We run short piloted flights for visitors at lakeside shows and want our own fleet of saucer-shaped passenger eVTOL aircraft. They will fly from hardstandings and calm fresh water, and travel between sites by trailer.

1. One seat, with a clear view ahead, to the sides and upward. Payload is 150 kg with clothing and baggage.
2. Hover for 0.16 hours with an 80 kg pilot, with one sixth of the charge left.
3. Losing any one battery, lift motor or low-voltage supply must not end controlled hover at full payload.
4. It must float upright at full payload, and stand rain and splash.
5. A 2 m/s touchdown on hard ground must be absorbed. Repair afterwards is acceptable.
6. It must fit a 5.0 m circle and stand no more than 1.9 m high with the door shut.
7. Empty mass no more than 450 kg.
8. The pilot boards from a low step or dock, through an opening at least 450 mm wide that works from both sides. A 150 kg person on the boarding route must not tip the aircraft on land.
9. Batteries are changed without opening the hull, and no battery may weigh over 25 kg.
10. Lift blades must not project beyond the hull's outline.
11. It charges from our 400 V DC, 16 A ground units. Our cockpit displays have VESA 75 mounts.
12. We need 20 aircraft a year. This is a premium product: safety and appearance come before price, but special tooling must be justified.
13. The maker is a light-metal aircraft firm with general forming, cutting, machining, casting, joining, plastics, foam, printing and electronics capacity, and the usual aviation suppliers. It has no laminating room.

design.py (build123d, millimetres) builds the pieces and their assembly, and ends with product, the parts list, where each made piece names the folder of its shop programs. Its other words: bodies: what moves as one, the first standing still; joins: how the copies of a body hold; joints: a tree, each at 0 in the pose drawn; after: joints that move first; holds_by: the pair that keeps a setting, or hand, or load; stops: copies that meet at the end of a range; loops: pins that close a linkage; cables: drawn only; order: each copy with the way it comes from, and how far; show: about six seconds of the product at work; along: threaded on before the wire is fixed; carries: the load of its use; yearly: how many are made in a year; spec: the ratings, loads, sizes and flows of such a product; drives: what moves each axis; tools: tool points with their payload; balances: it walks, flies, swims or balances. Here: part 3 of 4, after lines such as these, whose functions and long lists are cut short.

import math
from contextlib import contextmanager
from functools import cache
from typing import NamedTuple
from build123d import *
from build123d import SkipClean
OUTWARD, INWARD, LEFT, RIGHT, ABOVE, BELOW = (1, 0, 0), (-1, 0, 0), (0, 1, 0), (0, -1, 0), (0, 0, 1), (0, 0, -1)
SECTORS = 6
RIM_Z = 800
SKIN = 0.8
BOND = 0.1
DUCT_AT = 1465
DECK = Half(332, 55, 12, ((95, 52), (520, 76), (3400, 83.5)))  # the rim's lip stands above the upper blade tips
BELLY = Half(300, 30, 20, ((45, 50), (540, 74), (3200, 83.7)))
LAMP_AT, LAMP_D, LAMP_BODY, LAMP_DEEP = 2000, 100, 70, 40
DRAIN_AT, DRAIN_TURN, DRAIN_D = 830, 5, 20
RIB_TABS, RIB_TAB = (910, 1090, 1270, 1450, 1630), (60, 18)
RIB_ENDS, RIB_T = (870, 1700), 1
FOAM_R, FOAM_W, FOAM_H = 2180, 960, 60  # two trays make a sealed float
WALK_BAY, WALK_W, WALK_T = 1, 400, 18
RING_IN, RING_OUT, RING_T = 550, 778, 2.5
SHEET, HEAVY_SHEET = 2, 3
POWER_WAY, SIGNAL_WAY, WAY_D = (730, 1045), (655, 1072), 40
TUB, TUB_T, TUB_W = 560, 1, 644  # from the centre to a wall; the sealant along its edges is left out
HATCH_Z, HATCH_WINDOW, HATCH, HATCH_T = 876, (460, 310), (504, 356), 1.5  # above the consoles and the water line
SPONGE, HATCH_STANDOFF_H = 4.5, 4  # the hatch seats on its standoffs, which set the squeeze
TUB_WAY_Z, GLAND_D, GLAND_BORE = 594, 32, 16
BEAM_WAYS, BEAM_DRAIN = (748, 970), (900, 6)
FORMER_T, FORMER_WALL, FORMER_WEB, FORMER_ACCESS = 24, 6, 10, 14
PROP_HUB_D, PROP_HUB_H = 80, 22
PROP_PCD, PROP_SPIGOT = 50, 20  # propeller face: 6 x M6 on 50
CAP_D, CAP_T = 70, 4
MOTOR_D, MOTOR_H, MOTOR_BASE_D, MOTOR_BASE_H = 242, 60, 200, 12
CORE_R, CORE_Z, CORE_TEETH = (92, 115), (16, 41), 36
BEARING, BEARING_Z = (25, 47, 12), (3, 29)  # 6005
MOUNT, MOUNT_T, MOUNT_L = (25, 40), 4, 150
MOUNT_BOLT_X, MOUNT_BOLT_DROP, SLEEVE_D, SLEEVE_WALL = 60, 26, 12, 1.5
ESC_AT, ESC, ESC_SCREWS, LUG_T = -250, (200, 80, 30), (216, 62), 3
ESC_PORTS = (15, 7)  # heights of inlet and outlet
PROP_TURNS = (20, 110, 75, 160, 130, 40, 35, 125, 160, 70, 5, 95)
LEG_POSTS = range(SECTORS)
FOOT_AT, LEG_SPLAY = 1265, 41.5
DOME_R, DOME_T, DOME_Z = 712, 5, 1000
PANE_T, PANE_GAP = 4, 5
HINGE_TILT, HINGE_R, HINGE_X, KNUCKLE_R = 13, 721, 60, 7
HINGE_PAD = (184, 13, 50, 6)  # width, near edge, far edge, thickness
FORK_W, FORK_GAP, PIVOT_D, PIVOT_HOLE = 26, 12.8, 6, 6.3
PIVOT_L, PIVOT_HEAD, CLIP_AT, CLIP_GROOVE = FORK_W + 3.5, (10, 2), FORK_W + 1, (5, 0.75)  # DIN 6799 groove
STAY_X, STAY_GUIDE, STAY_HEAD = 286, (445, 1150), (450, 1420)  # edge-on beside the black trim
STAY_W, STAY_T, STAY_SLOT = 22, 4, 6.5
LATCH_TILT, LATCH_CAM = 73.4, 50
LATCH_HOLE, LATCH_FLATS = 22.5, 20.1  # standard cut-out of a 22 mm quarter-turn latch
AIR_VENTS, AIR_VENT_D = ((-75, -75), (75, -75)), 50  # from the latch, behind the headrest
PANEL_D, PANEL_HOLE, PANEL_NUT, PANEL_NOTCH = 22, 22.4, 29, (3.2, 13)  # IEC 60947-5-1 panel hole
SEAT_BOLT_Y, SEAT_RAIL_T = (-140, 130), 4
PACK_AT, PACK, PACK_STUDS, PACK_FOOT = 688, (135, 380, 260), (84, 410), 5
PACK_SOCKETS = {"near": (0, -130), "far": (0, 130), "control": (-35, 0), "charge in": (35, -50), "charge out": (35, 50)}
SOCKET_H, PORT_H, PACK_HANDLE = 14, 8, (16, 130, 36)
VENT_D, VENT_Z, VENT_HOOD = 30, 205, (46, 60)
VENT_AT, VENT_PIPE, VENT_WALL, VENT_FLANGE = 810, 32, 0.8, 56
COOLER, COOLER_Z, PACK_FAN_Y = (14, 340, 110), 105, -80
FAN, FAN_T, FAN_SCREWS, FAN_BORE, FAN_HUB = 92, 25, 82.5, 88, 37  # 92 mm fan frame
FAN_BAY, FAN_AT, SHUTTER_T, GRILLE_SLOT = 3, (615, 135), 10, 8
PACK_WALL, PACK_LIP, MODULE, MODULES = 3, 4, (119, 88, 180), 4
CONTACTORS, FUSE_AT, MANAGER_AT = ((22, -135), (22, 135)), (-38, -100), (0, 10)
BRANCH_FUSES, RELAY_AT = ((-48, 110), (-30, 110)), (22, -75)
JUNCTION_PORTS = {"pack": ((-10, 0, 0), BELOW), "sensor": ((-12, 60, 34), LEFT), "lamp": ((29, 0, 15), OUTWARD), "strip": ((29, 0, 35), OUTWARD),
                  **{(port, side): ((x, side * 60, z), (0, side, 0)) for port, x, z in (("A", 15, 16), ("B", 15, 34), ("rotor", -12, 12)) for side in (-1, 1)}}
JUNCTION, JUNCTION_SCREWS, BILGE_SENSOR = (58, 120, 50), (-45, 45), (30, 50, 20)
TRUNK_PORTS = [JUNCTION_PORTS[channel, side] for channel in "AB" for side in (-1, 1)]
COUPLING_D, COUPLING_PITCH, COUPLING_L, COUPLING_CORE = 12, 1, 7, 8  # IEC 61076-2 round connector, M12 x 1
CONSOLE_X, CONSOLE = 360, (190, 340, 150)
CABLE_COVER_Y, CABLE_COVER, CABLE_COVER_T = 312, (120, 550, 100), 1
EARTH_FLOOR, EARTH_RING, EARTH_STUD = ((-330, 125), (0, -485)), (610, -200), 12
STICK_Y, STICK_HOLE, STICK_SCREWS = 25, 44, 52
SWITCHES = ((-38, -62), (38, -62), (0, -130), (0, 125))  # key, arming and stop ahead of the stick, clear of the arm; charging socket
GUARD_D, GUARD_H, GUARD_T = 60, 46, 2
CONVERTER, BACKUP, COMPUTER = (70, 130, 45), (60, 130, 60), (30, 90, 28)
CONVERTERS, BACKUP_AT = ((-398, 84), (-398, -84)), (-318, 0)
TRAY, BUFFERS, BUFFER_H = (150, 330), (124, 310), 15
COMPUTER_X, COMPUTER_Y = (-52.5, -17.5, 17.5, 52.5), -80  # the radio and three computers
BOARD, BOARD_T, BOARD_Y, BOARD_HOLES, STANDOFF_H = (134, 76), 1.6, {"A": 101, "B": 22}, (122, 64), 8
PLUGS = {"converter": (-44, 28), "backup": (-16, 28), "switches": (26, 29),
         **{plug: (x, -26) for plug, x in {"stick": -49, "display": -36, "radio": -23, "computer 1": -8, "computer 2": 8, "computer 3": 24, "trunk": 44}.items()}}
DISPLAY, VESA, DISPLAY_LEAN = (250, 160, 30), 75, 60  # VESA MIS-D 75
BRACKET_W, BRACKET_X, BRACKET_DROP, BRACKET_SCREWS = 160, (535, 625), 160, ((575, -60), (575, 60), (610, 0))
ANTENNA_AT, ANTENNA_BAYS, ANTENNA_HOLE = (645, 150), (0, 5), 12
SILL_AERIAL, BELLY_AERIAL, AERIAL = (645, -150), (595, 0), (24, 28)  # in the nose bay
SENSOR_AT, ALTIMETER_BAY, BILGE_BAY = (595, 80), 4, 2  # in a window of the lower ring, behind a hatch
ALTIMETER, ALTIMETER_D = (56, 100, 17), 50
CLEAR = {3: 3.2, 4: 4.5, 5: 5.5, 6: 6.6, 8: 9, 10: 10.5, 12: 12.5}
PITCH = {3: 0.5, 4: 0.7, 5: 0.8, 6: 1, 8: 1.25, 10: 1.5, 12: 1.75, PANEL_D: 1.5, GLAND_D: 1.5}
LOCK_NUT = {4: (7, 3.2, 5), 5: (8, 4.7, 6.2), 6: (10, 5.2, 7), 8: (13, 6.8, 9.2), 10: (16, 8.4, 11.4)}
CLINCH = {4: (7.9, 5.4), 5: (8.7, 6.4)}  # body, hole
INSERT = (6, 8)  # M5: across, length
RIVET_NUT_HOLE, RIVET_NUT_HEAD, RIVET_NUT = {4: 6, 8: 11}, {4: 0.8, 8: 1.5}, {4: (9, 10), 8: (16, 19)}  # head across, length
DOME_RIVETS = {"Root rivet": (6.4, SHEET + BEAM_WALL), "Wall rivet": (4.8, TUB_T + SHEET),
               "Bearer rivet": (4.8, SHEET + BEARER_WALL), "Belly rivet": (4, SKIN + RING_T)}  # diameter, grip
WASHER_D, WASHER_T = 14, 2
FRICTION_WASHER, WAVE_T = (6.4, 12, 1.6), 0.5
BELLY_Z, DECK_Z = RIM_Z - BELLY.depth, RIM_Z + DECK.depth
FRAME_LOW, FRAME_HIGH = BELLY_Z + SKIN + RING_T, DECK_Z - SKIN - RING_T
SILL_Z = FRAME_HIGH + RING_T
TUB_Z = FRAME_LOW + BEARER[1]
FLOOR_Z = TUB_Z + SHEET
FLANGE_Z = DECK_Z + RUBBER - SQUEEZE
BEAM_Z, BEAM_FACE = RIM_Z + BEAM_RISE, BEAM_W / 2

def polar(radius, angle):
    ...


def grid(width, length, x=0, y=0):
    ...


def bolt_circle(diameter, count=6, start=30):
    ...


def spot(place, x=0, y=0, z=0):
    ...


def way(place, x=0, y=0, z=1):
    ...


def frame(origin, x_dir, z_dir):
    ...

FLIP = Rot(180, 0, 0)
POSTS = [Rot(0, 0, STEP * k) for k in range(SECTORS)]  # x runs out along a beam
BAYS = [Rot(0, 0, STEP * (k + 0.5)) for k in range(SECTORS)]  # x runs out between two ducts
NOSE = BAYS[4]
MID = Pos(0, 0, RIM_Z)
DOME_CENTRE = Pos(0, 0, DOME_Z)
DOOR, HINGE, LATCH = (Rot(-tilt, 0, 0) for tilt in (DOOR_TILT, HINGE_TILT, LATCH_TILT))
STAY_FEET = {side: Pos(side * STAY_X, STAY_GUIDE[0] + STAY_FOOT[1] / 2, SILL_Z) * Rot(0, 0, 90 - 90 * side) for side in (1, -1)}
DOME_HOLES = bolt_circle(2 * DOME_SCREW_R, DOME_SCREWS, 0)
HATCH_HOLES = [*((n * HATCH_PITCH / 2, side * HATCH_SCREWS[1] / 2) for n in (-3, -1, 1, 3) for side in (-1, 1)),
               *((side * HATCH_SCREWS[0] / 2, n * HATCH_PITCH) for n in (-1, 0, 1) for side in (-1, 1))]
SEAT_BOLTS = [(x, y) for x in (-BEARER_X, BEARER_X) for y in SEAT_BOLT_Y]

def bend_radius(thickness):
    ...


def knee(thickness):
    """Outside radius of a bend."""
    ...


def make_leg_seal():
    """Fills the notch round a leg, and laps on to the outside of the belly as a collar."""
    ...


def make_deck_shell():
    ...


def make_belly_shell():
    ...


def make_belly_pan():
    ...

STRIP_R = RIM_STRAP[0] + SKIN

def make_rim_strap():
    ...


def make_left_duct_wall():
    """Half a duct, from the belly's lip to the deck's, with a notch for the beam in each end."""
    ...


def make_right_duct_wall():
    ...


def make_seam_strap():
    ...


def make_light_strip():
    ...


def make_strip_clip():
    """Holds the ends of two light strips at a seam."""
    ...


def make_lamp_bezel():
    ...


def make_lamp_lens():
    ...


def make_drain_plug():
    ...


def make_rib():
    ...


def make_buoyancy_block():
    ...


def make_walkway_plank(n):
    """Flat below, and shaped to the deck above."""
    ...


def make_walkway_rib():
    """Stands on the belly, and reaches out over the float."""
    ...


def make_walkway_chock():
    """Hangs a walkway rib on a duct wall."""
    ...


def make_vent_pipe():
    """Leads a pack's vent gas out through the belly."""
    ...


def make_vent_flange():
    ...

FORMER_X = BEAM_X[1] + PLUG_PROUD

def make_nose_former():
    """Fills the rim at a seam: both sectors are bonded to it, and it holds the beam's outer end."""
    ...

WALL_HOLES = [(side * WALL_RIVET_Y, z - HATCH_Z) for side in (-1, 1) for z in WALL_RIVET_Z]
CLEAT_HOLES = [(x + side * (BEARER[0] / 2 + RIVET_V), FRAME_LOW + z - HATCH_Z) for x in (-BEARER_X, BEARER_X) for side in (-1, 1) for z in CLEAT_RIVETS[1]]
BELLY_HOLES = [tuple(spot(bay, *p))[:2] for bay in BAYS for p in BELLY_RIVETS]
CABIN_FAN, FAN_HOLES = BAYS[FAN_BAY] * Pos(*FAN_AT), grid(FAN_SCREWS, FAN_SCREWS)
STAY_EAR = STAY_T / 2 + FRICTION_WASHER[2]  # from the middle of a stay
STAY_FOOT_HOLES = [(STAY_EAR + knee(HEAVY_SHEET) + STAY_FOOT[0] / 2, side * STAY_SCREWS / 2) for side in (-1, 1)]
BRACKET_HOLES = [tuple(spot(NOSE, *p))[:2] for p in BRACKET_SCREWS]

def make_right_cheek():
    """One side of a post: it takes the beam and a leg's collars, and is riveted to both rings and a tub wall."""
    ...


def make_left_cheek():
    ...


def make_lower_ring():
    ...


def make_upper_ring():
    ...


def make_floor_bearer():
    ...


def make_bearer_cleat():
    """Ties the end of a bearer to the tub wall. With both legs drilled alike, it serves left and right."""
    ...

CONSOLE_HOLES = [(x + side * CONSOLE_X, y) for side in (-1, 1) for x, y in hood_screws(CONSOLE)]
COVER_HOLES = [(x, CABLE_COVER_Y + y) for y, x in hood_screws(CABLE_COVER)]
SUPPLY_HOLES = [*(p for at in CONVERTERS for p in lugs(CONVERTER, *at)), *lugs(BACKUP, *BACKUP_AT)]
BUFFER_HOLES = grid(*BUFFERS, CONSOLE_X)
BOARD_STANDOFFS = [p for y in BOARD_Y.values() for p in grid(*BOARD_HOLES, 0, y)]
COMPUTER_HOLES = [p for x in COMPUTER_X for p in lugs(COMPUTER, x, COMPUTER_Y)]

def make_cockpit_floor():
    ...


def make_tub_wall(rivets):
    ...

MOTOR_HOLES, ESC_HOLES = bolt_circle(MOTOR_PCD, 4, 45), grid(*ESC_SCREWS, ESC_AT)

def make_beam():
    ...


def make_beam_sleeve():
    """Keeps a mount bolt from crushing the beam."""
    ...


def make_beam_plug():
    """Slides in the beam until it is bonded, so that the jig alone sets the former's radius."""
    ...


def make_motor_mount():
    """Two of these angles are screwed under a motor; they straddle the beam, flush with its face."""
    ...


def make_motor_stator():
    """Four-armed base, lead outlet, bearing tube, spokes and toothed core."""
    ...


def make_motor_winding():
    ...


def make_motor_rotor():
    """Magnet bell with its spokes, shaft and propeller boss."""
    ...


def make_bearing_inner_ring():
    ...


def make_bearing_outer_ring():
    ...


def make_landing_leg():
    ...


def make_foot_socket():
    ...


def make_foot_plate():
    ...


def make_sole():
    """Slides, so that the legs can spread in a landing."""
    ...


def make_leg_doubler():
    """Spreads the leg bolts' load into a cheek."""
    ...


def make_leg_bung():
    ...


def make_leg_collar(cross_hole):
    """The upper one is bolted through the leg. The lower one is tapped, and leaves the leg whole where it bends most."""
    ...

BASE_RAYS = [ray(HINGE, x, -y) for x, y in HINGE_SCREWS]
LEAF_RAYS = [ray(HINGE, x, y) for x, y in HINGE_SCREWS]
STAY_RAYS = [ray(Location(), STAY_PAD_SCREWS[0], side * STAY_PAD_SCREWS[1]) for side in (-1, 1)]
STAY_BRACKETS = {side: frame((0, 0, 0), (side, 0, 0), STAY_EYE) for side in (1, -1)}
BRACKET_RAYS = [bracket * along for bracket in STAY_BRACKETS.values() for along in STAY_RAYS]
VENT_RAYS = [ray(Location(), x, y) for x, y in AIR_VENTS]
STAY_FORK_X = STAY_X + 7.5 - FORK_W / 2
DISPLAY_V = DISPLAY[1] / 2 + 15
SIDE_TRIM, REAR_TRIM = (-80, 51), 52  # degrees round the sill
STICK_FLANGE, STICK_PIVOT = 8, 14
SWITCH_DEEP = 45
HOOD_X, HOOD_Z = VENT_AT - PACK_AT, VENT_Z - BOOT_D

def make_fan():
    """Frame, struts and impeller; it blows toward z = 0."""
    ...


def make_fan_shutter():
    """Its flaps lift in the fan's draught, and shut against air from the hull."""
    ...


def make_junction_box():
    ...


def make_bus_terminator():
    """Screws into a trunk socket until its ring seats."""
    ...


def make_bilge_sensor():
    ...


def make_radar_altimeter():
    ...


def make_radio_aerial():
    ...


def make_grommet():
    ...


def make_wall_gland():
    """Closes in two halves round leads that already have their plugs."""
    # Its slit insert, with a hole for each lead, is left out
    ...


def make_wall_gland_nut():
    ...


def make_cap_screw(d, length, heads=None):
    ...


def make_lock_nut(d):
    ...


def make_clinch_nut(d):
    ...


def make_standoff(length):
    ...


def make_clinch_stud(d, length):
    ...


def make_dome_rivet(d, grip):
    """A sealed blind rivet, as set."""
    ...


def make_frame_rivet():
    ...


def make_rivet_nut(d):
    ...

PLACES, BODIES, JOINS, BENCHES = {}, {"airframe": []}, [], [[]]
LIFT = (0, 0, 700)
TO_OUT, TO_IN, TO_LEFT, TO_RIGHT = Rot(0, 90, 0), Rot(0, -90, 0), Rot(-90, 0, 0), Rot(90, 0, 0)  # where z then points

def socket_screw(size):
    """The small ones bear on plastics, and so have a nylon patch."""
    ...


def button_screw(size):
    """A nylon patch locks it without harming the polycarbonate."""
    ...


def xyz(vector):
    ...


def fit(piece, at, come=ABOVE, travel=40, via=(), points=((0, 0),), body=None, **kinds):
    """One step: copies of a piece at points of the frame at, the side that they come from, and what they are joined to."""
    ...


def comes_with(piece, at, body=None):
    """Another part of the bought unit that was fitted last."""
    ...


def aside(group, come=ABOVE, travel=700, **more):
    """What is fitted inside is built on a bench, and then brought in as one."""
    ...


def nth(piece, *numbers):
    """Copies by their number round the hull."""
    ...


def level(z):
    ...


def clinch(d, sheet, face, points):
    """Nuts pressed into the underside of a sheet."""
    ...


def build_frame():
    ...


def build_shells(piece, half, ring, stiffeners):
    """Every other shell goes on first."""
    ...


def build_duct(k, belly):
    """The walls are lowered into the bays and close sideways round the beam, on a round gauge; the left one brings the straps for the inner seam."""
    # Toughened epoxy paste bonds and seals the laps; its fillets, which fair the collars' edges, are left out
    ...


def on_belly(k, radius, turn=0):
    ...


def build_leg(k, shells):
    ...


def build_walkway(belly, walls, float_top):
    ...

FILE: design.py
def build_hull():
    """In a jig that holds the formers and shells at their radius while the adhesive cures."""
    for k, post in enumerate(POSTS):
        with aside(f"former {k + 1}", way(post, *OUTWARD), 60):
            fit("Nose former", post * MID * Pos(0, FORMER_T / 2) * TO_RIGHT)
            fit("Beam plug", post * Pos(FORMER_X, 0, BEAM_Z) * TO_IN, glue=nth("Beam", k))
            fit(socket_screw("M8x25"), post * Pos(FORMER_X + FORMER_WEB, 0, BEAM_Z) * TO_OUT, travel=160)
    belly, stiffeners = build_shells("Belly shell", BELLY, "Lower ring-1", {}), {}
    fit("Belly rivet", level(BELLY_Z) * FLIP, travel=15, points=BELLY_HOLES)
    for k in LEG_POSTS:
        build_leg(k, belly[k] + belly[(k - 1) % SECTORS])
    for k in range(SECTORS):
        build_duct(k, belly)
    for k, bay in enumerate(BAYS):
        with aside(f"vent {k + 1}"):
            outlet = bay * Pos(VENT_AT, 0, BELLY_Z + SKIN + 2 * BOND)
            fit("Vent pipe", outlet, weld=fit("Vent flange", outlet, glue=belly[k]))
        walls = nth("Left duct wall", k) + nth("Right duct wall", k + 1)
        inside = list(walls)
        if k != WALK_BAY:
            inside += fit("Rib", bay * MID * Pos(0, RIB_TAB[1] / 2 + 1) * TO_RIGHT, LEFT, 700, glue=belly[k])
        tray = fit("Buoyancy block", bay * MID * level(-FOAM_H), travel=400, glue=inside)
        lid = fit("Buoyancy block", bay * MID * FLIP * level(-FOAM_H), BELOW, 400, glue=inside + tray)
        stiffeners[k] = inside + (build_walkway(belly[k], walls, lid) if k == WALK_BAY else [])
    deck = build_shells("Deck shell", DECK, "Upper ring-1", stiffeners)
    for k, bay in enumerate(BAYS):
        band = fit("Rim strap", bay * MID, OUTWARD, glue=deck[k] + belly[k])
        fit("Light strip", bay * MID, OUTWARD, glue=band)  # silicone adhesive
        fit("Lamp bezel", on_belly(k, LAMP_AT), travel=60, glue=belly[k])
        comes_with("Lamp lens", on_belly(k, LAMP_AT))
        fit("Drain plug", on_belly(k, DRAIN_AT, DRAIN_TURN), snap=belly[k])
    for k, post in enumerate(POSTS):
        fit("Strip clip", post * frame((STRIP_R, 0, RIM_Z), LEFT, OUTWARD), glue=nth("Rim strap", k - 1, k))


def build_drives():
    """Each motor has its own two bolts, and each controller its own screws."""
    for rotor in ROTORS:
        out_of_duct = [way(rotor.seat, 0, -100, 0), way(rotor.seat) * 400]
        with aside(rotor.name + " drive", way(rotor.seat), 350):
            fit("Motor stator", rotor.seat)
            comes_with("Motor winding", rotor.seat)
            comes_with("Motor rotor", rotor.parked, rotor.name)
            for z in BEARING_Z:
                comes_with("Motor bearing outer ring", rotor.seat * level(z))
                comes_with("Motor bearing inner ring", rotor.seat * level(z), rotor.name)
            for turn in (0, 180):
                fit("Motor mount", rotor.seat * Rot(0, 0, turn) * Pos(0, -BEAM_FACE) * FLIP)
            fit(socket_screw("M8x16"), rotor.seat * level(-MOUNT_T) * FLIP, travel=60, points=MOTOR_HOLES)
        for piece, side, travel in (("Mount bolt", TO_RIGHT, 200), ("Lock nut M8", TO_LEFT, 80)):
            fit(piece, rotor.seat * level(-MOUNT_BOLT_DROP) * side * level(BEAM_FACE + MOUNT_T), travel=travel, via=out_of_duct[1:],
                points=[(-MOUNT_BOLT_X, 0), (MOUNT_BOLT_X, 0)])
        fit("Motor controller", rotor.seat * Pos(ESC_AT, 0, RIVET_NUT_HEAD[4]), travel=350)
        fit(socket_screw("M4x16"), rotor.seat * level(RIVET_NUT_HEAD[4] + LUG_T), travel=50, via=out_of_duct, points=ESC_HOLES)


def build_packs():
    for pack, wall in zip(PACKS, WALLS):
        lift = HATCH_Z - HATCH_WINDOW[1] / 2 + 7 - FRAME_LOW
        through_hatch = [way(pack, -400, 0, 0), LIFT]
        fit("Pack case", pack, travel=lift, via=through_hatch)
        comes_with("Pack burst disc", pack * Pos(PACK[0] / 2, 0, VENT_Z) * TO_IN)
        comes_with("Pack vent seal", pack * Pos(HOOD_X, 0, HOOD_Z))
        cooler = pack * Pos(PACK[0] / 2 - PACK_LIP, 0, COOLER_Z) * TO_OUT
        comes_with("Pack cooler", cooler)
        comes_with("Pack fan", cooler * Pos(0, PACK_FAN_Y, COOLER[0]))
        for n in range(MODULES):
            comes_with("Cell module", pack * Pos(0, (n + 0.5 - MODULES / 2) * (MODULE[1] + 1), PACK_FOOT))
        for piece, points in (("Pack contactor", CONTACTORS), ("Pack fuse", [FUSE_AT]), ("Pack branch fuse", BRANCH_FUSES),
                              ("Pack charge relay", [RELAY_AT]), ("Pack management board", [MANAGER_AT])):
            for point in points:
                comes_with(piece, pack * Pos(*point, PACK_FOOT + MODULE[2]))
        fit("Lock nut M8", pack * level(PACK_FOOT), travel=PACK[2] + 30, via=through_hatch, points=grid(*PACK_STUDS))
        fit("Hatch gasket", wall * level(-SPONGE), BELOW)
        hatch = wall * FLIP * level(HATCH_STANDOFF_H - TUB_T)
        fit("Service hatch", hatch, travel=200, via=[LIFT])
        fit(socket_screw("M3x6"), hatch * level(HATCH_T), travel=100, via=[LIFT], points=HATCH_HOLES)


def build_switch(name, at, moving=None):
    seat = PANEL * Pos(*at)
    if name == "Stop button":
        fit("Stop guard", seat)
        seat = seat * level(GUARD_T)
    fit(f"{name} body", seat, travel=70)
    if moving:
        comes_with(f"{name} {moving}", seat, name.lower())
    fit(f"{name} nut", PANEL * Pos(*at, -HEAVY_SHEET) * FLIP)
    if moving:
        fit(f"{name} contacts", seat, BELOW)


def build_cockpit():
    floor = level(FLOOR_Z)
    fit("Converter", floor, travel=650, points=CONVERTERS)
    fit("Backup battery", floor * Pos(*BACKUP_AT), travel=650)
    fit(socket_screw("M4x8"), floor * level(LUG_T), travel=80, points=SUPPLY_HOLES)
    fit("Rubber buffer", floor, points=BUFFER_HOLES)
    with aside("avionics"):
        tray = fit("Avionics tray", AVIONICS)
        clinch(4, tray, AVIONICS, COMPUTER_HOLES)
        fit("Board standoff", AVIONICS, BELOW, points=BOARD_STANDOFFS, press=tray)
        fit("Flight computer", AVIONICS * level(SHEET), points=[(x, COMPUTER_Y) for x in COMPUTER_X[1:]])
        fit("Radio link", AVIONICS * Pos(COMPUTER_X[0], COMPUTER_Y, SHEET))
        fit(socket_screw("M4x8"), AVIONICS * level(SHEET + LUG_T), points=COMPUTER_HOLES)
        for top in BOARD_TOPS.values():
            fit("Distribution board", top * level(-BOARD_T))
            fit(socket_screw("M3x6"), top, points=grid(*BOARD_HOLES))
    fit("Lock nut M4", AVIONICS * level(SHEET), points=grid(*BUFFERS))
    fit("Avionics cover", Pos(2 * CONSOLE_X, 0) * PANEL * Rot(0, 180, 0), BELOW, 650)
    with aside("controls"):
        fit("Control console", PANEL * Rot(0, 180, 0))
        fit("Stick base", STICK, BELOW, 350)
        comes_with("Stick grip", STICK * level(STICK_PIVOT), "stick")
        fit(socket_screw("M4x8"), STICK * level(HEAVY_SHEET), points=grid(STICK_SCREWS, STICK_SCREWS))
        for name, at, moving in zip(("Key switch", "Arming switch", "Stop button", "Charging socket"), SWITCHES, ("lock", "knob", "head", None)):
            build_switch(name, at, moving)
    fit(socket_screw("M4x8"), floor * level(HEAVY_SHEET), points=CONSOLE_HOLES[:4])
    fit("Cable cover", floor * Pos(0, CABLE_COVER_Y, CABLE_COVER[2]) * FLIP * Rot(0, 0, 90), BELOW, 650)
    fit(socket_screw("M4x8"), floor * level(SHEET), points=CONSOLE_HOLES[4:])
    fit(socket_screw("M4x8"), floor * level(CABLE_COVER_T), points=COVER_HOLES)
    seat = SEAT_BASE
    fit("Seat shell", seat, travel=650)
    comes_with("Seat cushion", seat)
    comes_with("Seat harness", seat)
    comes_with("Headrest shell", seat, "headrest")
    comes_with("Headrest cushion", seat, "headrest")
    fit(socket_screw("M8x25"), seat * level(SEAT_RAIL_T), travel=650, points=SEAT_BOLTS)
    fit("Seat squab", seat, (0, -1, 1), 60, via=[LIFT])
    sill, middle = level(SILL_Z - RING_T / 2), sum(SIDE_TRIM) / 2
    for piece, turn in (("Side sill trim", middle), ("Side sill trim", 180 - middle), ("Rear sill trim", 90)):
        fit(piece, sill * Rot(0, 0, turn), INWARD, 30, glue=["Upper ring-1"])
    with aside("display", travel=250):
        fit("Display bracket", NOSE * level(SILL_Z))
        fit("Display", SCREEN)
        fit(socket_screw("M4x8"), SCREEN * FLIP * level(HEAVY_SHEET), travel=15, points=grid(VESA, VESA))
    fit(button_screw("M5x10"), level(SILL_Z + HEAVY_SHEET), points=BRACKET_HOLES)
    for k in ANTENNA_BAYS:
        fit("Satellite receiver", BAYS[k] * Pos(*ANTENNA_AT, SILL_Z), glue=["Upper ring-1"])
    fit("Radio aerial", NOSE * Pos(*SILL_AERIAL, SILL_Z), glue=["Upper ring-1"])


def sag(radius, across):
    """How far from the dome's centre a flat face seats on its inside."""
    return math.sqrt(radius ** 2 - (across / 2) ** 2)


def bolt_through_glazing(rays, inside, body=None):
    for along in rays:
        fit(button_screw("M5x20"), DOME_CENTRE * along * level(DOME_R + HINGE_PAD[3]), body=body)
        under = DOME_CENTRE * along * level(sag(inside, WASHER_D)) * FLIP
        fit("Sealing washer", under, body=body)
        fit("Lock nut M5", under * level(WASHER_T), body=body)


def pivot(centre, side=1, body=None):
    head = Pos(centre) * Rot(0, 90 * side, 0) * level(FORK_W / 2)
    fit("Clevis pin", head, travel=32, body=body)
    fit("E-clip", head * level(-CLIP_AT) * Rot(0, 0, 90 - 90 * side + (180 if body else 0)), INWARD, 15, body=body)


def build_stay(side, name):
    """The lock nut sets the wave washer to 80 N, for 40 N of drag. The bracket is bedded and screwed to the shut pane."""
    guide, inboard = Pos(side * STAY_X, *STAY_GUIDE) * Rot(0, 90 * side, 0), (-side, 0, 0)
    fit("Stay foot", STAY_FEET[side])
    fit(button_screw("M5x10"), STAY_FEET[side] * level(HEAVY_SHEET), points=STAY_FOOT_HOLES)
    fit("Friction washer", guide * level(STAY_T / 2), BELOW)
    with aside(name, inboard, 30):
        bracket = fit("Stay bracket", DOME_CENTRE * STAY_BRACKETS[side], body="door")
        for along in STAY_RAYS:
            fit("Brass insert", DOME_CENTRE * STAY_BRACKETS[side] * along * level(sag(DOME_R - PANE_T, INSERT[0])), body="door", press=bracket)
        fit("Door stay", frame((side * STAY_X - STAY_T / 2, *STAY_HEAD), STAY_ALONG, OUTWARD), OUTWARD, body=name)
        pivot((side * STAY_FORK_X, *STAY_HEAD), -side, "door")
    fit("Friction washer", guide * level(-STAY_EAR), BELOW, 20)
    fit("Stay screw", guide * level(-STAY_EAR) * FLIP, travel=25)
    fit("Wave washer", guide * level(STAY_EAR + HEAVY_SHEET))
    fit("Lock nut M6", guide * level(STAY_EAR + HEAVY_SHEET + WAVE_T))


def build_canopy():
    for side, name in STAYS.items():
        build_stay(side, name)
    for post in POSTS:
        fit("Dome gasket", post * level(DECK_Z))
    with aside("dome", travel=300):
        dome = fit("Dome", DOME_CENTRE)
        fit("Door seal", DOME_CENTRE * DOOR, glue=dome)
        fit("Hinge base", DOME_CENTRE * HINGE, glue=dome)
        bolt_through_glazing(BASE_RAYS, DOME_R - DOME_T)
    fit("Sealing washer", level(FLANGE_Z + DOME_T), points=DOME_HOLES)
    fit(button_screw("M5x16"), level(FLANGE_Z + DOME_T + WASHER_T), points=DOME_HOLES)
    hooked_in = {"at": xyz(spot(LATCH_SEAT, 0, LATCH_CAM - 15, -PANE_T)), "axis": [1, 0, 0], "angle": -4}
    with aside("door", way(LATCH, *RIGHT), 30, via=[way(DOOR) * 150], turn=hooked_in):
        pane = fit("Door pane", DOME_CENTRE * DOOR, body="door", glue=nth("Stay bracket", 0, 1))
        fit("Hinge leaf", DOME_CENTRE * HINGE, body="door", glue=pane)
        bolt_through_glazing(LEAF_RAYS, DOME_R - PANE_T, "door")
        fit("Latch housing", LATCH_SEAT, body="door")
        comes_with("Latch handle", LATCH_SEAT, "latch")
        fit("Latch nut", DOME_CENTRE * LATCH * level(sag(DOME_R - PANE_T, PANEL_NUT)) * FLIP, body="door")
        fit("Latch cam", LATCH_SEAT, BELOW, body="latch")
        for along in VENT_RAYS:
            fit("Air vent", DOME_CENTRE * LATCH * along * level(sag(DOME_R, AIR_VENT_D)), body="door", glue=pane)
    for side in (-1, 1):
        pivot(spot(DOME_CENTRE * HINGE, side * HINGE_X, 0, HINGE_R), side)
    for along in BRACKET_RAYS:
        fit("Sealing washer", DOME_CENTRE * along * level(DOME_R), body="door")
        fit(button_screw("M5x16"), DOME_CENTRE * along * level(DOME_R + WASHER_T), body="door")


class Rotor(NamedTuple):
    name: str
    post: int
    side: int  # 1 above the beam, -1 below
    sense: int  # 1 anticlockwise from above
    seat: Location
    parked: Location


def rotor(n):
    k, under = divmod(n, 2)
    seat = POSTS[k] * level(BEAM_Z) * Rot(180 * under, 0, 0) * Pos(DUCT_AT, 0, BEAM_FACE)
    return Rotor(f"{('upper', 'lower')[under]} rotor {k + 1}", k, (-1) ** under, (-1) ** (k + under), seat, seat * Rot(0, 0, PROP_TURNS[n]))


def build_propellers():
    for rotor in ROTORS:
        hub = rotor.parked * level(MOTOR_H + PROP_HUB_H / 2)
        fit("CCW propeller" if rotor.sense > 0 else "CW propeller", hub * Rot(90 - 90 * rotor.side, 0, 0), (0, 0, rotor.side), 300, body=rotor.name)
        fit("Hub plate", hub * level(PROP_HUB_H / 2), body=rotor.name)
        fit(socket_screw("M6x35"), hub * level(PROP_HUB_H / 2 + CAP_T), points=bolt_circle(PROP_PCD), body=rotor.name)


ROTORS = [rotor(n) for n in range(2 * SECTORS)]
LEGS = {k: POSTS[k] * Pos(FOOT_AT, 0) * Rot(0, -LEG_SPLAY, 0) for k in LEG_POSTS}
WALLS = [bay * frame((TUB, 0, HATCH_Z), LEFT, OUTWARD) for bay in BAYS]
PACKS = [bay * Pos(PACK_AT, 0, FRAME_LOW) for bay in BAYS]
JUNCTIONS = [bay * Pos(TUB + TUB_T + JUNCTION[0] / 2, 0, SIGNAL_WAY[1] - JUNCTION[2] / 2) for bay in BAYS]
SEAT_BASE = level(FLOOR_Z + RIVET_NUT_HEAD[8])
PANEL = Pos(-CONSOLE_X, 0, FLOOR_Z + CONSOLE[2])
STICK = PANEL * Pos(0, STICK_Y, -HEAVY_SHEET)
AVIONICS = Pos(CONSOLE_X, 0, FLOOR_Z + BUFFER_H)
BOARD_TOPS = {channel: AVIONICS * Pos(0, y, STANDOFF_H + BOARD_T) for channel, y in BOARD_Y.items()}
SCREEN = NOSE * Pos(BRACKET_X[0], 0, SILL_Z - bend_radius(HEAVY_SHEET)) * Rot(0, -DISPLAY_LEAN, 0) * Pos(-DISPLAY_V, 0, knee(HEAVY_SHEET)) * Rot(0, 0, 90)
LATCH_SEAT = DOME_CENTRE * LATCH * level(sag(DOME_R, LATCH_HOLE))
STAYS, STAY_ALONG = {1: "left stay", -1: "right stay"}, (Vector(0, *STAY_GUIDE) - Vector(0, *STAY_HEAD)).normalized()

build_frame()
build_hull()
build_drives()
build_packs()
build_cockpit()
build_canopy()
build_propellers()


# ---------------------------------------------------------------- cables

# Leads are tied to ribs, walls and floor every 200 mm; ties, plug shells and ring terminals are left out
CABLES = []
CORE_D, PHASE_D, TRUNK_D, LEAD_D = 6.5, 6, 8, 4
HIGH_VOLTAGE, LOW_VOLTAGE, EARTH = "orange rubber", "black rubber", "green rubber"
RISER, THIN_RISER = (605, 245), (590, 205)  # behind a tub wall


def route(at, *points):
    return [spot(at, *p) for p in points]


def cable(d, points, finish=LOW_VOLTAGE):
    """A cable along straight runs, bent round at each corner."""
    runs = [(b - a).normalized() for a, b in zip(points, points[1:])]
    through = [(points[0], runs[0])]
    for corner, before, after in zip(points[1:], runs, runs[1:]):
        reach = 3.3 * d * math.tan(math.radians(before.get_angle(after)) / 2) + 0.5
        through += [(corner - before * reach, before), (corner + after * reach, after)]
    through.append((points[-1], runs[-1]))
    CABLES.append({"d": d, "finish": finish, "through": [["airframe", xyz(p), xyz(run)] for p, run in through]})


def beside(points, offset):
    """A route that keeps its distance from another."""
    runs = [(b - a).normalized() for a, b in zip(points, points[1:])]
    others = [points[0] + offset]
    for corner, run, after in zip(points[1:], runs, [*runs[1:], runs[-1]]):
        others.append(others[-1] + run * ((corner - others[-1]).dot(run + after) / run.dot(run + after)))
    return others


def pack_socket(k, socket, rise):
    """Down into a socket of a pack."""
    top = PACK[2] + SOCKET_H
    return route(PACKS[k % SECTORS], (*PACK_SOCKETS[socket], top + rise), (*PACK_SOCKETS[socket], top))


def junction_port(k, port, *runs):
    """Out of a socket of a junction box."""
    point, along = map(Vector, JUNCTION_PORTS[port])
    return route(JUNCTIONS[k], *(point + along * (PORT_H + run) for run in (0, *runs)))


def across_post(k, hole, lane=None, reach=100):
    """Through both cheeks of a post, clockwise; three lanes share the power way."""
    x, z, _ = Vector(hole) + (Vector() if lane is None else polar(8.5, 120 * lane))
    return route(POSTS[k % SECTORS], (x, reach, z), (x, -reach, z))


def wire_rotor(rotor):
    """An anticlockwise rotor is fed by the pack beside its post, a clockwise one by the opposite pack."""
    k, sense, post = rotor.post, rotor.sense, POSTS[rotor.post]
    inlet, outlet = DUCT_AT + ESC_AT - ESC[0] / 2 - PORT_H, ESC_AT + ESC[0] / 2 + PORT_H
    supply_z, phase_z = (RIVET_NUT_HEAD[4] + z for z in ESC_PORTS)
    way_in = ((BEAM_WAYS[0], BEAM_FACE, 0), (BEAM_WAYS[0], 15, 0), (BEAM_WAYS[1], 15, 0), (BEAM_WAYS[1], 90, 0),
              (BEAM_WAYS[1] + 30, 90, 60), (inlet - 45, 0, BEAM_FACE + supply_z), (inlet, 0, BEAM_FACE + supply_z))
    beam = route(post * level(BEAM_Z), *((x, sense * y, rotor.side * z) for x, y, z in way_in))
    bay = [beam[0], spot(post, BEAM_WAYS[0], sense * 110, BEAM_Z)]
    if sense > 0:
        bay += [spot(PACKS[k], 0, -215, 360), *pack_socket(k, "near", 86)]
    else:
        bay += [*route(PACKS[k - 1], (70, 200, 400), (70, -100, 535)), *across_post(k - 1, POWER_WAY, 2), *across_post(k - 2, POWER_WAY, 1), *pack_socket(k - 3, "far", 270)]
    for pole in (-1, 1):
        offset = way(post, pole * 3.5, 0, -2)
        cable(CORE_D, beside(bay, offset)[:0:-1] + beside(beam, offset)[1:], HIGH_VOLTAGE)
    drop = [*junction_port(k - (sense < 0), ("rotor", -sense), 60), *route(post, *((BEAM_WAYS[0], sense * 80, BEAM_Z + z) for z in (120, 4)))]
    cable(LEAD_D, drop + beside(beam, Vector(0, 0, 4))[1:])
    for y, d, finish in ((-15, PHASE_D, HIGH_VOLTAGE), (-5, PHASE_D, HIGH_VOLTAGE), (5, PHASE_D, HIGH_VOLTAGE), (15, LEAD_D, LOW_VOLTAGE)):
        cable(d, route(rotor.seat, (outlet, y, phase_z), (-BEAM_FACE, y, phase_z)), finish)


def wire_bay(k):
    bay = BAYS[k] * MID
    cable(LEAD_D, junction_port(k, "pack", 50) + pack_socket(k, "control", 120))
    under = route(on_belly(k, LAMP_AT), (0, 0, -LAMP_DEEP - 20), (0, 0, -LAMP_DEEP))
    cable(LEAD_D, junction_port(k, "lamp", 220) + route(bay, (RIB_ENDS[1] - 50, 0, -FOAM_H - 40)) + under)
    over = route(bay, (RIB_ENDS[1] - 50, 0, FOAM_H + 10), (FOAM_R + 12, 0, FOAM_H + 10), (FOAM_R + 40, 0, 0), (STRIP_R, 0, 0))
    cable(LEAD_D, junction_port(k, "strip", 220) + over)
    for channel in BOARD_Y if k else ():
        start, end = junction_port(k, (channel, -1)), junction_port(k - 1, (channel, 1))
        cable(TRUNK_D, start + across_post(k, (SIGNAL_WAY[0], start[0].Z), reach=76) + end)
    if k != 1:
        cable(TRUNK_D, pack_socket(k, "charge in", 210)[::-1] + across_post(k, POWER_WAY, 0) + pack_socket(k - 1, "charge out", 260), HIGH_VOLTAGE)
    if k in ANTENNA_BAYS:
        port = junction_port(k, "sensor", 50)
        cable(LEAD_D, port + route(BAYS[k], (*ANTENNA_AT, SILL_Z - 32), (*ANTENNA_AT, SILL_Z - 10)))


def through_gland(k, reach, rise=0):
    return route(BAYS[k] * level(TUB_WAY_Z + rise), (TUB - 55, 0), (reach, 0))


def up_wall(k, riser, side, top, rise=0):
    return route(BAYS[k] * Pos(riser[0], side * riser[1]), (0, 0, TUB_WAY_Z + rise), (0, 0, top))


def up_to_sensor_port(k, rise=0):
    port = junction_port(k, "sensor", 50)[::-1]
    return up_wall(k, THIN_RISER, 1, port[0].Z, rise) + port


def from_plug(channel, plug, z, y=None):
    """Up from a plug of a board to a lane, and along it."""
    foot = spot(BOARD_TOPS[channel], *PLUGS[plug])
    return [foot, Vector(foot.X, foot.Y, z), *([] if y is None else [Vector(foot.X, y, z)])]

def wire_channel(channel, side, converter, k):
    """A board's own leads. side: which of a unit's two sockets they take; k: the bay where its trunk starts."""
    key, arming, stop = (PANEL * Pos(*at, 10 - SWITCH_DEEP) for at in SWITCHES[:3])
    ends = {"converter": Vector(converter[0] - 22 + 5 * side, converter[1], FLOOR_Z + CONVERTER[2]),
            "backup": Vector(BACKUP_AT[0] + 10 + 10 * side, 40, FLOOR_Z + BACKUP[2]),
            "stick": spot(STICK, 10 * side, 0, -SWITCH_DEEP), "switches": spot(key, 5 * side, 0, -10)}
    for n, (plug, end) in enumerate(ends.items()):  # behind the seat to the control console
        y, z = 280 + 16 * n + 4 * side, FLOOR_Z + 80 - 5 * side
        cable(LEAD_D, [*from_plug(channel, plug, z, y), Vector(end.X, y, z), Vector(end.X, end.Y, z), end])
    cable(LEAD_D, [spot(key, 10, 8 * side), spot(arming, -10, 8 * side)])
    start, end = spot(arming, 5 * side, -20), spot(stop, 10, -8 * side)
    cable(LEAD_D, [start, Vector(start.X, end.Y, end.Z), end])
    for n, (plug, x) in enumerate(zip(("radio", "computer 1", "computer 2", "computer 3"), COMPUTER_X)):
        top, rise = spot(AVIONICS, x, COMPUTER_Y + 20 - 12 * side, SHEET + COMPUTER[2]), 50 + 6 * side
        cable(LEAD_D, [*from_plug(channel, plug, top.Z + rise), top + Vector(0, 0, rise), top])
    end, = junction_port(k, (channel, -side))
    cable(TRUNK_D, [*from_plug(channel, "trunk", FLOOR_Z + 130, side * 185), *through_gland(k, RISER[0]), *up_wall(k, RISER, -side, end.Z), end])
    back, z, y = route(SCREEN, (100 + 8 * side, 0, -45), (100 + 8 * side, 0, 0)), FLOOR_Z + 118 + 4 * side, 285 + 5 * side
    cable(LEAD_D, [*from_plug(channel, "display", z, -420), *route(NOSE, (TUB - 20, y, z), (TUB - 20, y, back[0].Z)), *back])


def wire_cockpit():
    wire_channel("A", 1, CONVERTERS[0], 0)
    wire_channel("B", -1, CONVERTERS[1], 5)
    for k, (x, y) in zip((2, 3), CONVERTERS):
        face = math.copysign(abs(y) + CONVERTER[1] / 2, y)
        cable(TRUNK_D, through_gland(k, PACK_AT - PACK[0] / 2)[::-1] + route(level(FLOOR_Z + 30), (x - 18, 1.35 * face), (x - 18, face)), HIGH_VOLTAGE)
    x, z = CONVERTERS[0][0] + 18, BACKUP[2] + 32
    cable(LEAD_D, route(Pos(0, 58, FLOOR_Z), (x, 0, CONVERTER[2]), (x, 0, z), (BACKUP_AT[0] - 18, 0, z), (BACKUP_AT[0] - 18, 0, BACKUP[2])))
    socket = PANEL * Pos(*SWITCHES[3], -16)
    inlet = lambda x, rise: route(socket, (x, 0, 0), (x, 0, rise - 36)) + route(level(TUB_WAY_Z + rise), (x - CONSOLE_X, 430), (x - 310, TUB - 55))
    cable(TRUNK_D, inlet(0, 0) + through_gland(1, RISER[0]) + up_wall(1, RISER, -1, FRAME_LOW + 380) + pack_socket(1, "charge in", 110), HIGH_VOLTAGE)
    cable(LEAD_D, inlet(-7, 6) + through_gland(1, THIN_RISER[0], 6) + up_to_sensor_port(1, 6))
    first, second = (Pos(*at, TUB_Z + EARTH_STUD) for at in EARTH_FLOOR)
    cable(LEAD_D, route(socket, (8, 0, 0), (8, 0, -30)) + route(first, (0, 0, 60), (0, 0, 0)), EARTH)
    to_ring = route(NOSE, (EARTH_RING[0], 0, TUB_WAY_Z), (*EARTH_RING, TUB_WAY_Z), (*EARTH_RING, FRAME_LOW - RING_T + EARTH_STUD))
    cable(LEAD_D, [second.position, Vector(*EARTH_FLOOR[1], TUB_WAY_Z), *to_ring], EARTH)
    for k, size in ((ALTIMETER_BAY, ALTIMETER), (BILGE_BAY, BILGE_SENSOR)):
        cable(LEAD_D, route(BAYS[k], (*SENSOR_AT, BELLY_Z + SKIN + size[2]), (*SENSOR_AT, TUB_WAY_Z)) + up_to_sensor_port(k))
    lead = CABIN_FAN * Pos(0, FAN / 2, FRAME_HIGH - FAN_T + 2)
    port = junction_port(FAN_BAY, "sensor", 150)
    cable(LEAD_D, port + route(lead, (0, 37), (0, 0)))
    to_belly = through_gland(ALTIMETER_BAY, BELLY_AERIAL[0], -5) + [spot(NOSE, *BELLY_AERIAL, BELLY_Z + 10)]
    to_sill = [*through_gland(ALTIMETER_BAY, THIN_RISER[0], 5), *up_wall(ALTIMETER_BAY, THIN_RISER, -1, SILL_Z - 32, 5),
               *route(NOSE, (*SILL_AERIAL, SILL_Z - 32), (*SILL_AERIAL, SILL_Z - 10))]
    for y, coax in ((-35, to_belly), (-20, to_sill)):
        top = spot(AVIONICS, COMPUTER_X[0], COMPUTER_Y + y, SHEET + COMPUTER[2])
        cable(LEAD_D, [top, top + Vector(0, 0, 55 + y), top + Vector(0, -200, 55 + y), *coax])


for each in ROTORS:
    wire_rotor(each)
for each in range(SECTORS):
    wire_bay(each)
wire_cockpit()


# ---------------------------------------------------------------- pieces

SOFT_ALLOY, HARD_ALLOY, AIRCRAFT_ALLOY = "aluminium 5052-H32", "aluminium 6061-T6", "aluminium 7075-T6"
YELLOW, BLACK, GREY = "#f2cf0a paint", "black paint", "light grey paint"


def made(material, finish, *pieces):
    return {piece: {"folder": piece.lower().replace(" ", "_"), "material": material, "finish": finish} for piece in pieces}


def bought(name, material, finish, grams, *threads, **more):
    return {"bought": name, "material": material, "finish": finish, "grams": grams, **({"threads": list(threads)} if threads else {}), **more}


def tapped(d, points, start, end, male=False):
    return [{"male": male, "d": d, "pitch": PITCH[d], "from": xyz((*p, start)), "to": xyz((*p, end))} for p in points]


def panel_unit(piece, name, moving=None, finish=None):
    parts = {"body": bought(name, "PA6", "black plastic", 14, *BARREL), "nut": bought(name, "PA6", "grey plastic", 3, *RING_NUT)}
    if moving:
        parts |= {moving: bought(name, "PA6", finish, 14), "contacts": bought(name, "PA6", "grey plastic", 24)}
    return {f"{piece} {part}": entry for part, entry in parts.items()}


def sealed_rivet(piece, length, material, grams):
    d, grip = DOME_RIVETS[piece]
    return {piece: bought(f"sealed blind rivet {d} x {length}, dome head, {material}, for a grip of {grip}", material, material, grams, set=True)}


CENTRE = [(0, 0)]
BARREL, RING_NUT = tapped(PANEL_D, CENTRE, -0.5, -13, True), tapped(PANEL_D, CENTRE, 0, 5)
MOTOR = "brushless outrunner motor 400 V, 15 kW rated, 22 kW peak, 3700 rpm from 350 V up, Hall sensors, two sealed 6005 bearings"
BATTERY = ("lithium-ion battery pack 400 V 4 kWh, 108 cells, 120 A, in a fire-resistant IP67 case, with BMS protection, thermistors, "
           "main and branch fuses, two contactors, precharge, charge relay, service plug, vent hood and air cooler")
LAMP = "LED landing lamp 24 V 5 W, flush, IP68"
SEAT = "composite aircraft seat with cushions, four-point harness and a folding headrest that locks upright"
JOYSTICK = "four-axis Hall joystick 24 V with twist grip and thumb wheel, dual supply, dual CAN, spring-centred"
GLAND = "split cable gland M32 x 1.5 for leads with plugs, with lock nut, IP68"
DOOR_LATCH = "quarter-turn compression latch 22 mm with a handle on both sides"
EDGE_TRIM = "EPDM edge trim 11 x 6.5 for a 2.5 mm panel"

PIECES = {
    **made(SOFT_ALLOY, YELLOW, "Deck shell", "Belly shell", "Belly pan", "Rim strap", "Left duct wall", "Right duct wall"),
    **made(SOFT_ALLOY, "aluminium", "Seam strap", "Rib", "Right cheek", "Left cheek", "Avionics tray", "Stay foot"),
    **made(SOFT_ALLOY, GREY, "Cockpit floor", "Tub wall", "Tub end wall", "Service hatch", "Cable cover"),
    **made(SOFT_ALLOY, BLACK, "Control console", "Avionics cover", "Display bracket"),
    **made(HARD_ALLOY, YELLOW, "Upper ring"),
    **made(HARD_ALLOY, "aluminium", "Lower ring", "Floor bearer", "Bearer cleat", "Beam plug", "Beam sleeve", "Nose former", "Leg collar", "Pivot collar", "Leg doubler"),
    **made(HARD_ALLOY, BLACK, "Foot plate", "Foot socket"),
    **made(AIRCRAFT_ALLOY, BLACK, "Landing leg"),
    **made(HARD_ALLOY, "black anodised", "Beam", "Motor mount"),
    **made(AIRCRAFT_ALLOY, "black anodised", "Hub plate"),
    **made(AIRCRAFT_ALLOY, "aluminium", "Door stay"),
    **made("stainless steel 316", "stainless steel", "Vent pipe", "Vent flange"),
    **made("stainless steel 303", "stainless steel", "Clevis pin"),
    **made("PC", "clear", "Dome", "Door pane"),
    **made("PA12", "white plastic", "Hinge base", "Hinge leaf", "Stay bracket"),
    **made("rubber EPDM", "black rubber", "Dome gasket"),
    **made("PET", "black plastic", "Sole"),
    **made("foam", "black rubber", "Hatch gasket"),  # soft EPDM sponge
    **made("foam", "white foam", "Buoyancy block", "Leg bung", "Walkway rib", "Walkway chock",
           "Inner walkway plank", "Outer walkway plank"),  # rigid closed-cell PVC foam
    **made("FR4", "green plastic", "Distribution board"),
    "Motor stator": bought(MOTOR, "aluminium", "dark grey anodised", 2150, *tapped(8, MOTOR_HOLES, 0, MOTOR_BASE_H)),  # its core is steel
    "Motor winding": bought(MOTOR, "copper", "copper", 1000),
    "Motor rotor": bought(MOTOR, "aluminium", BLACK, 1560, *tapped(6, bolt_circle(PROP_PCD), MOTOR_H, CORE_Z[1] + 1)),
    "Motor bearing outer ring": bought(MOTOR, "bearing steel 100Cr6", "steel", 55),
    "Motor bearing inner ring": bought(MOTOR, "bearing steel 100Cr6", "steel", 25),
    "Motor controller": bought("potted motor controller 500 V, 60 A, 100 A peak, supply current limited to 60 A, dual CAN, Hall input", "aluminium", BLACK, 1150),
    "CCW propeller": bought("carbon propeller 48 x 24 inch, anticlockwise", "carbon fibre", "black plastic", 750),
    "CW propeller": bought("carbon propeller 48 x 24 inch, clockwise", "carbon fibre", "black plastic", 750),
    "Pack case": bought(BATTERY, "glass fibre composite", "dark grey plastic", 2440),
    "Pack burst disc": bought(BATTERY, "PTFE", "white plastic", 2),
    "Pack vent seal": bought(BATTERY, "silicone", "red rubber", 9),
    "Pack cooler": bought(BATTERY, "aluminium", "aluminium", 310),
    "Pack fan": bought(BATTERY, "PBT-GF30", "black plastic", 85),
    "Cell module": bought(BATTERY, "lithium-ion pouch cells", "aluminium", 4200),
    "Pack contactor": bought(BATTERY, "PA6", "black plastic", 330),
    "Pack fuse": bought(BATTERY, "ceramic", "white plastic", 150),
    "Pack branch fuse": bought(BATTERY, "ceramic", "white plastic", 12),
    "Pack charge relay": bought(BATTERY, "PA6", "black plastic", 60),
    "Pack management board": bought(BATTERY, "FR4", "green plastic", 90),
    "Converter": bought("isolated DC-DC converter 400 V to 24 V 300 W", "aluminium", "aluminium", 650),
    "Backup battery": bought("LiFePO4 backup battery 22.4 V 3 Ah, 7 cells, with two fused outlets, 23.8 V float charger, BMS protection and thermistor", "ABS", "blue plastic", 780),
    "Junction box": bought("sealed junction box 24 V for two CAN trunks, each fused and joined by diodes, with two lamp drivers and brass inserts", "PA6", "black plastic", 240,
                           *({"male": False, "d": 4, "pitch": PITCH[4], "from": [-JUNCTION[0] / 2, y, JUNCTION[2] / 2], "to": [9 - JUNCTION[0] / 2, y, JUNCTION[2] / 2]}
                             for y in JUNCTION_SCREWS),
                           *({"male": False, "d": COUPLING_D, "pitch": COUPLING_PITCH, "from": xyz(Vector(point) + Vector(along) * PORT_H), "to": xyz(point)}
                             for point, along in TRUNK_PORTS)),
    "Bus terminator": bought("CAN terminator plug 120 ohm, M12 x 1, keyed, IP67", "PA6", "black plastic", 8,
                             {"male": True, "d": COUPLING_D, "pitch": COUPLING_PITCH, "from": [0, 0, 0], "to": [0, 0, -COUPLING_L]}),
    "Cabin fan": bought("axial fan 92 x 92 x 25, 24 V 3 W, 87 m3/h", "PBT-GF30", "black plastic", 85),
    "Fan shutter": bought("sprung back-draught shutter for a 92 mm frame", "ABS", "black plastic", 28),
    "Air vent": bought("clear louvred window vent 50 mm", "PC", "clear", 8),
    "Flight computer": bought("flight computer 24 V 5 W with inertial unit, barometer, hold outputs, dual supply and dual CAN", "aluminium", "red paint", 110),
    "Radio link": bought("ground radio link 24 V 6 W, two aerial sockets, dual supply, dual CAN", "aluminium", BLACK, 110),
    "Radio aerial": bought("stub aerial 2.4 GHz, IP68, adhesive base", "ASA", "black plastic", 20),
    "Satellite receiver": bought("GNSS receiver with antenna and compass 24 V 1 W, CAN, adhesive base", "ASA", "white plastic", 45),
    "Radar altimeter": bought("radar altimeter 24 GHz, 24 V 2 W, CAN, IP67", "PC", "grey plastic", 110),
    "Bilge sensor": bought("electronic bilge water sensor 24 V", "ABS", "white plastic", 40),
    "Display": bought("10 inch sunlight display 24 V 15 W, dual supply, dual CAN, VESA 75", "aluminium", BLACK, 950, *tapped(4, grid(VESA, VESA), 0, 8)),
    "Stick base": bought(JOYSTICK, "aluminium", BLACK, 260, *tapped(4, grid(STICK_SCREWS, STICK_SCREWS), 0, -STICK_FLANGE)),
    "Stick grip": bought(JOYSTICK, "PA6", "black plastic", 110),
    **panel_unit("Key switch", "key switch for a 22 mm hole, off-on, two closing contacts, 24 V 6 A, IP65", "lock", "chrome"),
    **panel_unit("Arming switch", "rotary switch for a 22 mm hole, off-on, two closing contacts, 24 V 6 A, IP65", "knob", "black plastic"),
    **panel_unit("Stop button", "latching emergency stop switch for a 22 mm hole, two opening contacts, 24 V 6 A, IP65", "head", "red plastic"),
    "Stop guard": bought("guard collar 60 mm for a 40 mm mushroom head in a 22 mm hole", "PA6", "yellow plastic", 24),
    **panel_unit("Charging socket", "sealed panel socket 22 mm, 500 V 20 A, two poles and earth, touch-proof, with pilot and CAN contacts"),
    "Strip clip": bought("aluminium end clip for a 16 x 4 silicone strip", "aluminium", "aluminium", 1.4),
    "Light strip": bought("LED strip in silicone 16 x 4, 24 V 11 W, IP68", "silicone", "white plastic", 170),
    "Lamp bezel": bought(LAMP, "aluminium", "chrome", 170),
    "Lamp lens": bought(LAMP, "PC", "clear", 28),
    "Drain plug": bought("boat drain plug 20 mm", "rubber EPDM", "black rubber", 9),
    "Seat shell": bought(SEAT, "carbon fibre", "black plastic", 3650),
    "Headrest shell": bought(SEAT, "carbon fibre", "black plastic", 700),
    **{piece: bought(SEAT, "foam", "#d2c8bd plastic", grams) for piece, grams in {"Seat cushion": 890, "Headrest cushion": 270, "Seat squab": 740}.items()},
    "Seat harness": bought(SEAT, "webbing", "black plastic", 600),
    "Door seal": bought("EPDM edge trim with sealing lip, for a 5 mm panel", "rubber EPDM", "black rubber", 240),
    "Latch housing": bought(DOOR_LATCH, "zinc", BLACK, 35, *BARREL),
    "Latch nut": bought(DOOR_LATCH, "zinc", BLACK, 9, *RING_NUT),
    "Latch handle": bought(DOOR_LATCH, "PA6-GF30", "black plastic", 20),
    "Latch cam": bought(DOOR_LATCH, "PA6-GF30", "black plastic", 25),
    "Side sill trim": bought(EDGE_TRIM + ", 1260 long", "rubber EPDM", "black rubber", 75),
    "Rear sill trim": bought(EDGE_TRIM + ", 500 long", "rubber EPDM", "black rubber", 30),
    "Leg seal": bought("two-part polysulfide sealant", "rubber", "black rubber", 30),
    "Rubber buffer": bought("rubber buffer mount 15 x 15 M4, two studs 10 mm", "rubber", "black rubber", 8,  # its plates and studs are steel
                            *tapped(4, CENTRE, 0, -10, True), *tapped(4, CENTRE, BUFFER_H, BUFFER_H + 10, True)),
    "Cable grommet": bought("rubber grommet for a 40 mm hole, 40 x 32, 2 mm panel", "rubber", "black rubber", 6, flexible=True),
    "Wall gland": bought(GLAND, "PA6", "black plastic", 24, *tapped(GLAND_D, CENTRE, -0.5, -14, True)),
    "Wall gland nut": bought(GLAND, "PA6", "black plastic", 4, *tapped(GLAND_D, CENTRE, 0, 7)),
    "Frame rivet": bought("blind rivet 4 x 8, countersunk 90 degrees, stainless steel, grip 3 to 5", "stainless steel", "stainless steel", 1.3, set=True),
    **sealed_rivet("Root rivet", 12, "stainless steel", 4.5),
    **sealed_rivet("Wall rivet", 8, "stainless steel", 2),
    **sealed_rivet("Bearer rivet", 10, "stainless steel", 2.2),
    **sealed_rivet("Belly rivet", 8, "aluminium", 0.6),
    "Rivet nut M4": bought("blind rivet nut M4, flat head, sheet 0.5-3, stainless", "stainless steel 316", "stainless steel", 1.4, *tapped(4, CENTRE, -4, -10)),
    "Rivet nut M8": bought("blind rivet nut M8, flat head, sheet 3-5.5, steel", "mild steel S235", "zinc steel", 7, *tapped(8, CENTRE, -11, -19)),
    "Sealing washer": bought("nylon sealing washer 5.3 x 14 x 2", "PA6", "white plastic", 0.3),
    **{piece: {"bought": name, "material": "stainless steel 316", "finish": "stainless steel"} for piece, name in {
        "Mount bolt": "ISO4762 M8x120", "Foot bolt": "ISO4762 M6x80", "Leg bolt": "ISO4762 M10x130", "Stay screw": "ISO4762 M6x20",
        **{socket_screw(size): f"ISO4762 {size}" for size in ("M3x6", "M4x8", "M4x16", "M4x45", "M6x35", "M8x16", "M8x25", "M12x25")},
        **{button_screw(size): f"ISO7380 {size}" for size in ("M5x10", "M5x16", "M5x20")},
        **{f"Lock nut M{d}": f"ISO10511 M{d}" for d in LOCK_NUT}}.items()},
    **{piece: {"bought": name} for piece, name in {
        "Pack stud": "STUD M8x20", "Earth stud": f"STUD M6x{EARTH_STUD}", "E-clip": "DIN6799 5", "Brass insert": f"INSERT M5x{INSERT[1]}",
        "Board standoff": f"STANDOFF M3x{STANDOFF_H}", "Hatch standoff": f"STANDOFF M3x{HATCH_STANDOFF_H}",
        "Friction washer": "NYLON M6", "Wave washer": "DIN137 M6", **{f"Clinch nut M{d}": f"CLINCH M{d}" for d in CLINCH}}.items()},
}


def copies_of(piece, shape):
    return [at * shape for at in PLACES[piece]]


if __name__ == "__main__":
    assembly = Compound(children=[
        *copies_of("Lower ring", make_lower_ring()),  # Lower ring
        *copies_of("Pack stud", make_clinch_stud(8, 20)),  # Pack stud
        *copies_of("Earth stud", make_clinch_stud(6, EARTH_STUD)),  # Earth stud
        *copies_of("Lock nut M6", make_lock_nut(6)),  # Lock nut M6
        *copies_of("Beam", make_beam()),  # Beam
        *copies_of("Beam plug", make_beam_plug()),  # Beam plug
        *copies_of("Beam sleeve", make_beam_sleeve()),  # Beam sleeve
        *copies_of("Rivet nut M4", make_rivet_nut(4)),  # Rivet nut M4
        *copies_of("Right cheek", make_right_cheek()),  # Right cheek
        *copies_of("Leg collar", make_leg_collar(CLEAR[10])),  # Leg collar
        *copies_of("Pivot collar", make_leg_collar(12)),  # Pivot collar
        *copies_of("Socket screw M12x25, thread lock", make_cap_screw(12, 25)),  # Socket screw M12x25, thread lock
        *copies_of("Left cheek", make_left_cheek()),  # Left cheek
        *copies_of("Leg doubler", make_leg_doubler()),  # Leg doubler
        *copies_of("Root rivet", make_dome_rivet(*DOME_RIVETS["Root rivet"])),  # Root rivet
        *copies_of("Wall rivet", make_dome_rivet(*DOME_RIVETS["Wall rivet"])),  # Wall rivet
        *copies_of("Bearer rivet", make_dome_rivet(*DOME_RIVETS["Bearer rivet"])),  # Bearer rivet
        *copies_of("Belly rivet", make_dome_rivet(*DOME_RIVETS["Belly rivet"])),  # Belly rivet
        *copies_of("Cable grommet", make_grommet()),  # Cable grommet
        *copies_of("Frame rivet", make_frame_rivet()),  # Frame rivet
        *copies_of("Belly pan", make_belly_pan()),  # Belly pan
        *copies_of("Radar altimeter", make_radar_altimeter()),  # Radar altimeter
        *copies_of("Bilge sensor", make_bilge_sensor()),  # Bilge sensor
        *copies_of("Radio aerial", make_radio_aerial()),  # Radio aerial
        *copies_of("Floor bearer", make_floor_bearer()),  # Floor bearer
        *copies_of("Cockpit floor", make_cockpit_floor()),  # Cockpit floor
        *copies_of("Clinch nut M4", make_clinch_nut(4)),  # Clinch nut M4
        *copies_of("Rivet nut M8", make_rivet_nut(8)),  # Rivet nut M8
        *copies_of("Tub wall", make_tub_wall(WALL_HOLES)),  # Tub wall
        *copies_of("Tub end wall", make_tub_wall(WALL_HOLES + CLEAT_HOLES)),  # Tub end wall
        *copies_of("Hatch standoff", make_standoff(HATCH_STANDOFF_H)),  # Hatch standoff
        *copies_of("Junction box", make_junction_box()),  # Junction box
        *copies_of("Bus terminator", make_bus_terminator()),  # Bus terminator
        *copies_of("Wall gland", make_wall_gland()),  # Wall gland
        *copies_of("Wall gland nut", make_wall_gland_nut()),  # Wall gland nut
        *copies_of("Bearer cleat", make_bearer_cleat()),  # Bearer cleat
        *copies_of("Upper ring", make_upper_ring()),  # Upper ring
        *copies_of("Clinch nut M5", make_clinch_nut(5)),  # Clinch nut M5
        *copies_of("Socket screw M4x45, locking patch", make_cap_screw(4, 45)),  # Socket screw M4x45, locking patch
        *copies_of("Cabin fan", make_fan()),  # Cabin fan
        *copies_of("Fan shutter", make_fan_shutter()),  # Fan shutter
        *copies_of("Nose former", make_nose_former()),  # Nose former
        *copies_of("Socket screw M8x25, thread lock", make_cap_screw(8, 25)),  # Socket screw M8x25, thread lock
        *copies_of("Belly shell", make_belly_shell()),  # Belly shell
        *copies_of("Seam strap", make_seam_strap()),  # Seam strap
        *copies_of("Foot plate", make_foot_plate()),  # Foot plate
        *copies_of("Foot socket", make_foot_socket()),  # Foot socket
        *copies_of("Sole", make_sole()),  # Sole
        *copies_of("Landing leg", make_landing_leg()),  # Landing leg
        *copies_of("Leg bung", make_leg_bung()),  # Leg bung
        *copies_of("Foot bolt", make_cap_screw(6, 80)),  # Foot bolt
        *copies_of("Leg bolt", make_cap_screw(10, 130)),  # Leg bolt
        *copies_of("Lock nut M10", make_lock_nut(10)),  # Lock nut M10
        *copies_of("Leg seal", make_leg_seal()),  # Leg seal
        *copies_of("Vent flange", make_vent_flange()),  # Vent flange
        *copies_of("Vent pipe", make_vent_pipe()),  # Vent pipe
        *copies_of("Rim strap", make_rim_strap()),  # Rim strap
        *copies_of("Left duct wall", make_left_duct_wall()),  # Left duct wall
        *copies_of("Right duct wall", make_right_duct_wall()),  # Right duct wall
        *copies_of("Rib", make_rib()),  # Rib
        *copies_of("Buoyancy block", make_buoyancy_block()),  # Buoyancy block
        *copies_of("Walkway rib", make_walkway_rib()),  # Walkway rib
        *copies_of("Walkway chock", make_walkway_chock()),  # Walkway chock
        *copies_of("Inner walkway plank", make_walkway_plank(0)),  # Inner walkway plank
        *copies_of("Outer walkway plank", make_walkway_plank(1)),  # Outer walkway plank
        *copies_of("Deck shell", make_deck_shell()),  # Deck shell
        *copies_of("Light strip", make_light_strip()),  # Light strip
        *copies_of("Strip clip", make_strip_clip()),  # Strip clip
        *copies_of("Lamp bezel", make_lamp_bezel()),  # Lamp bezel
        *copies_of("Lamp lens", make_lamp_lens()),  # Lamp lens
        *copies_of("Drain plug", make_drain_plug()),  # Drain plug
        *copies_of("Motor mount", make_motor_mount()),  # Motor mount
        *copies_of("Motor stator", make_motor_stator()),  # Motor stator
        *copies_of("Motor winding", make_motor_winding()),  # Motor winding
        *copies_of("Motor rotor", make_motor_rotor()),  # Motor rotor
        *copies_of("Motor bearing outer ring", make_bearing_outer_ring()),  # Motor bearing outer ring
        *copies_of("Motor bearing inner ring", make_bearing_inner_ring()),  # Motor bearing inner ring
        *copies_of("Socket screw M8x16, thread lock", make_cap_screw(8, 16)),  # Socket screw M8x16, thread lock
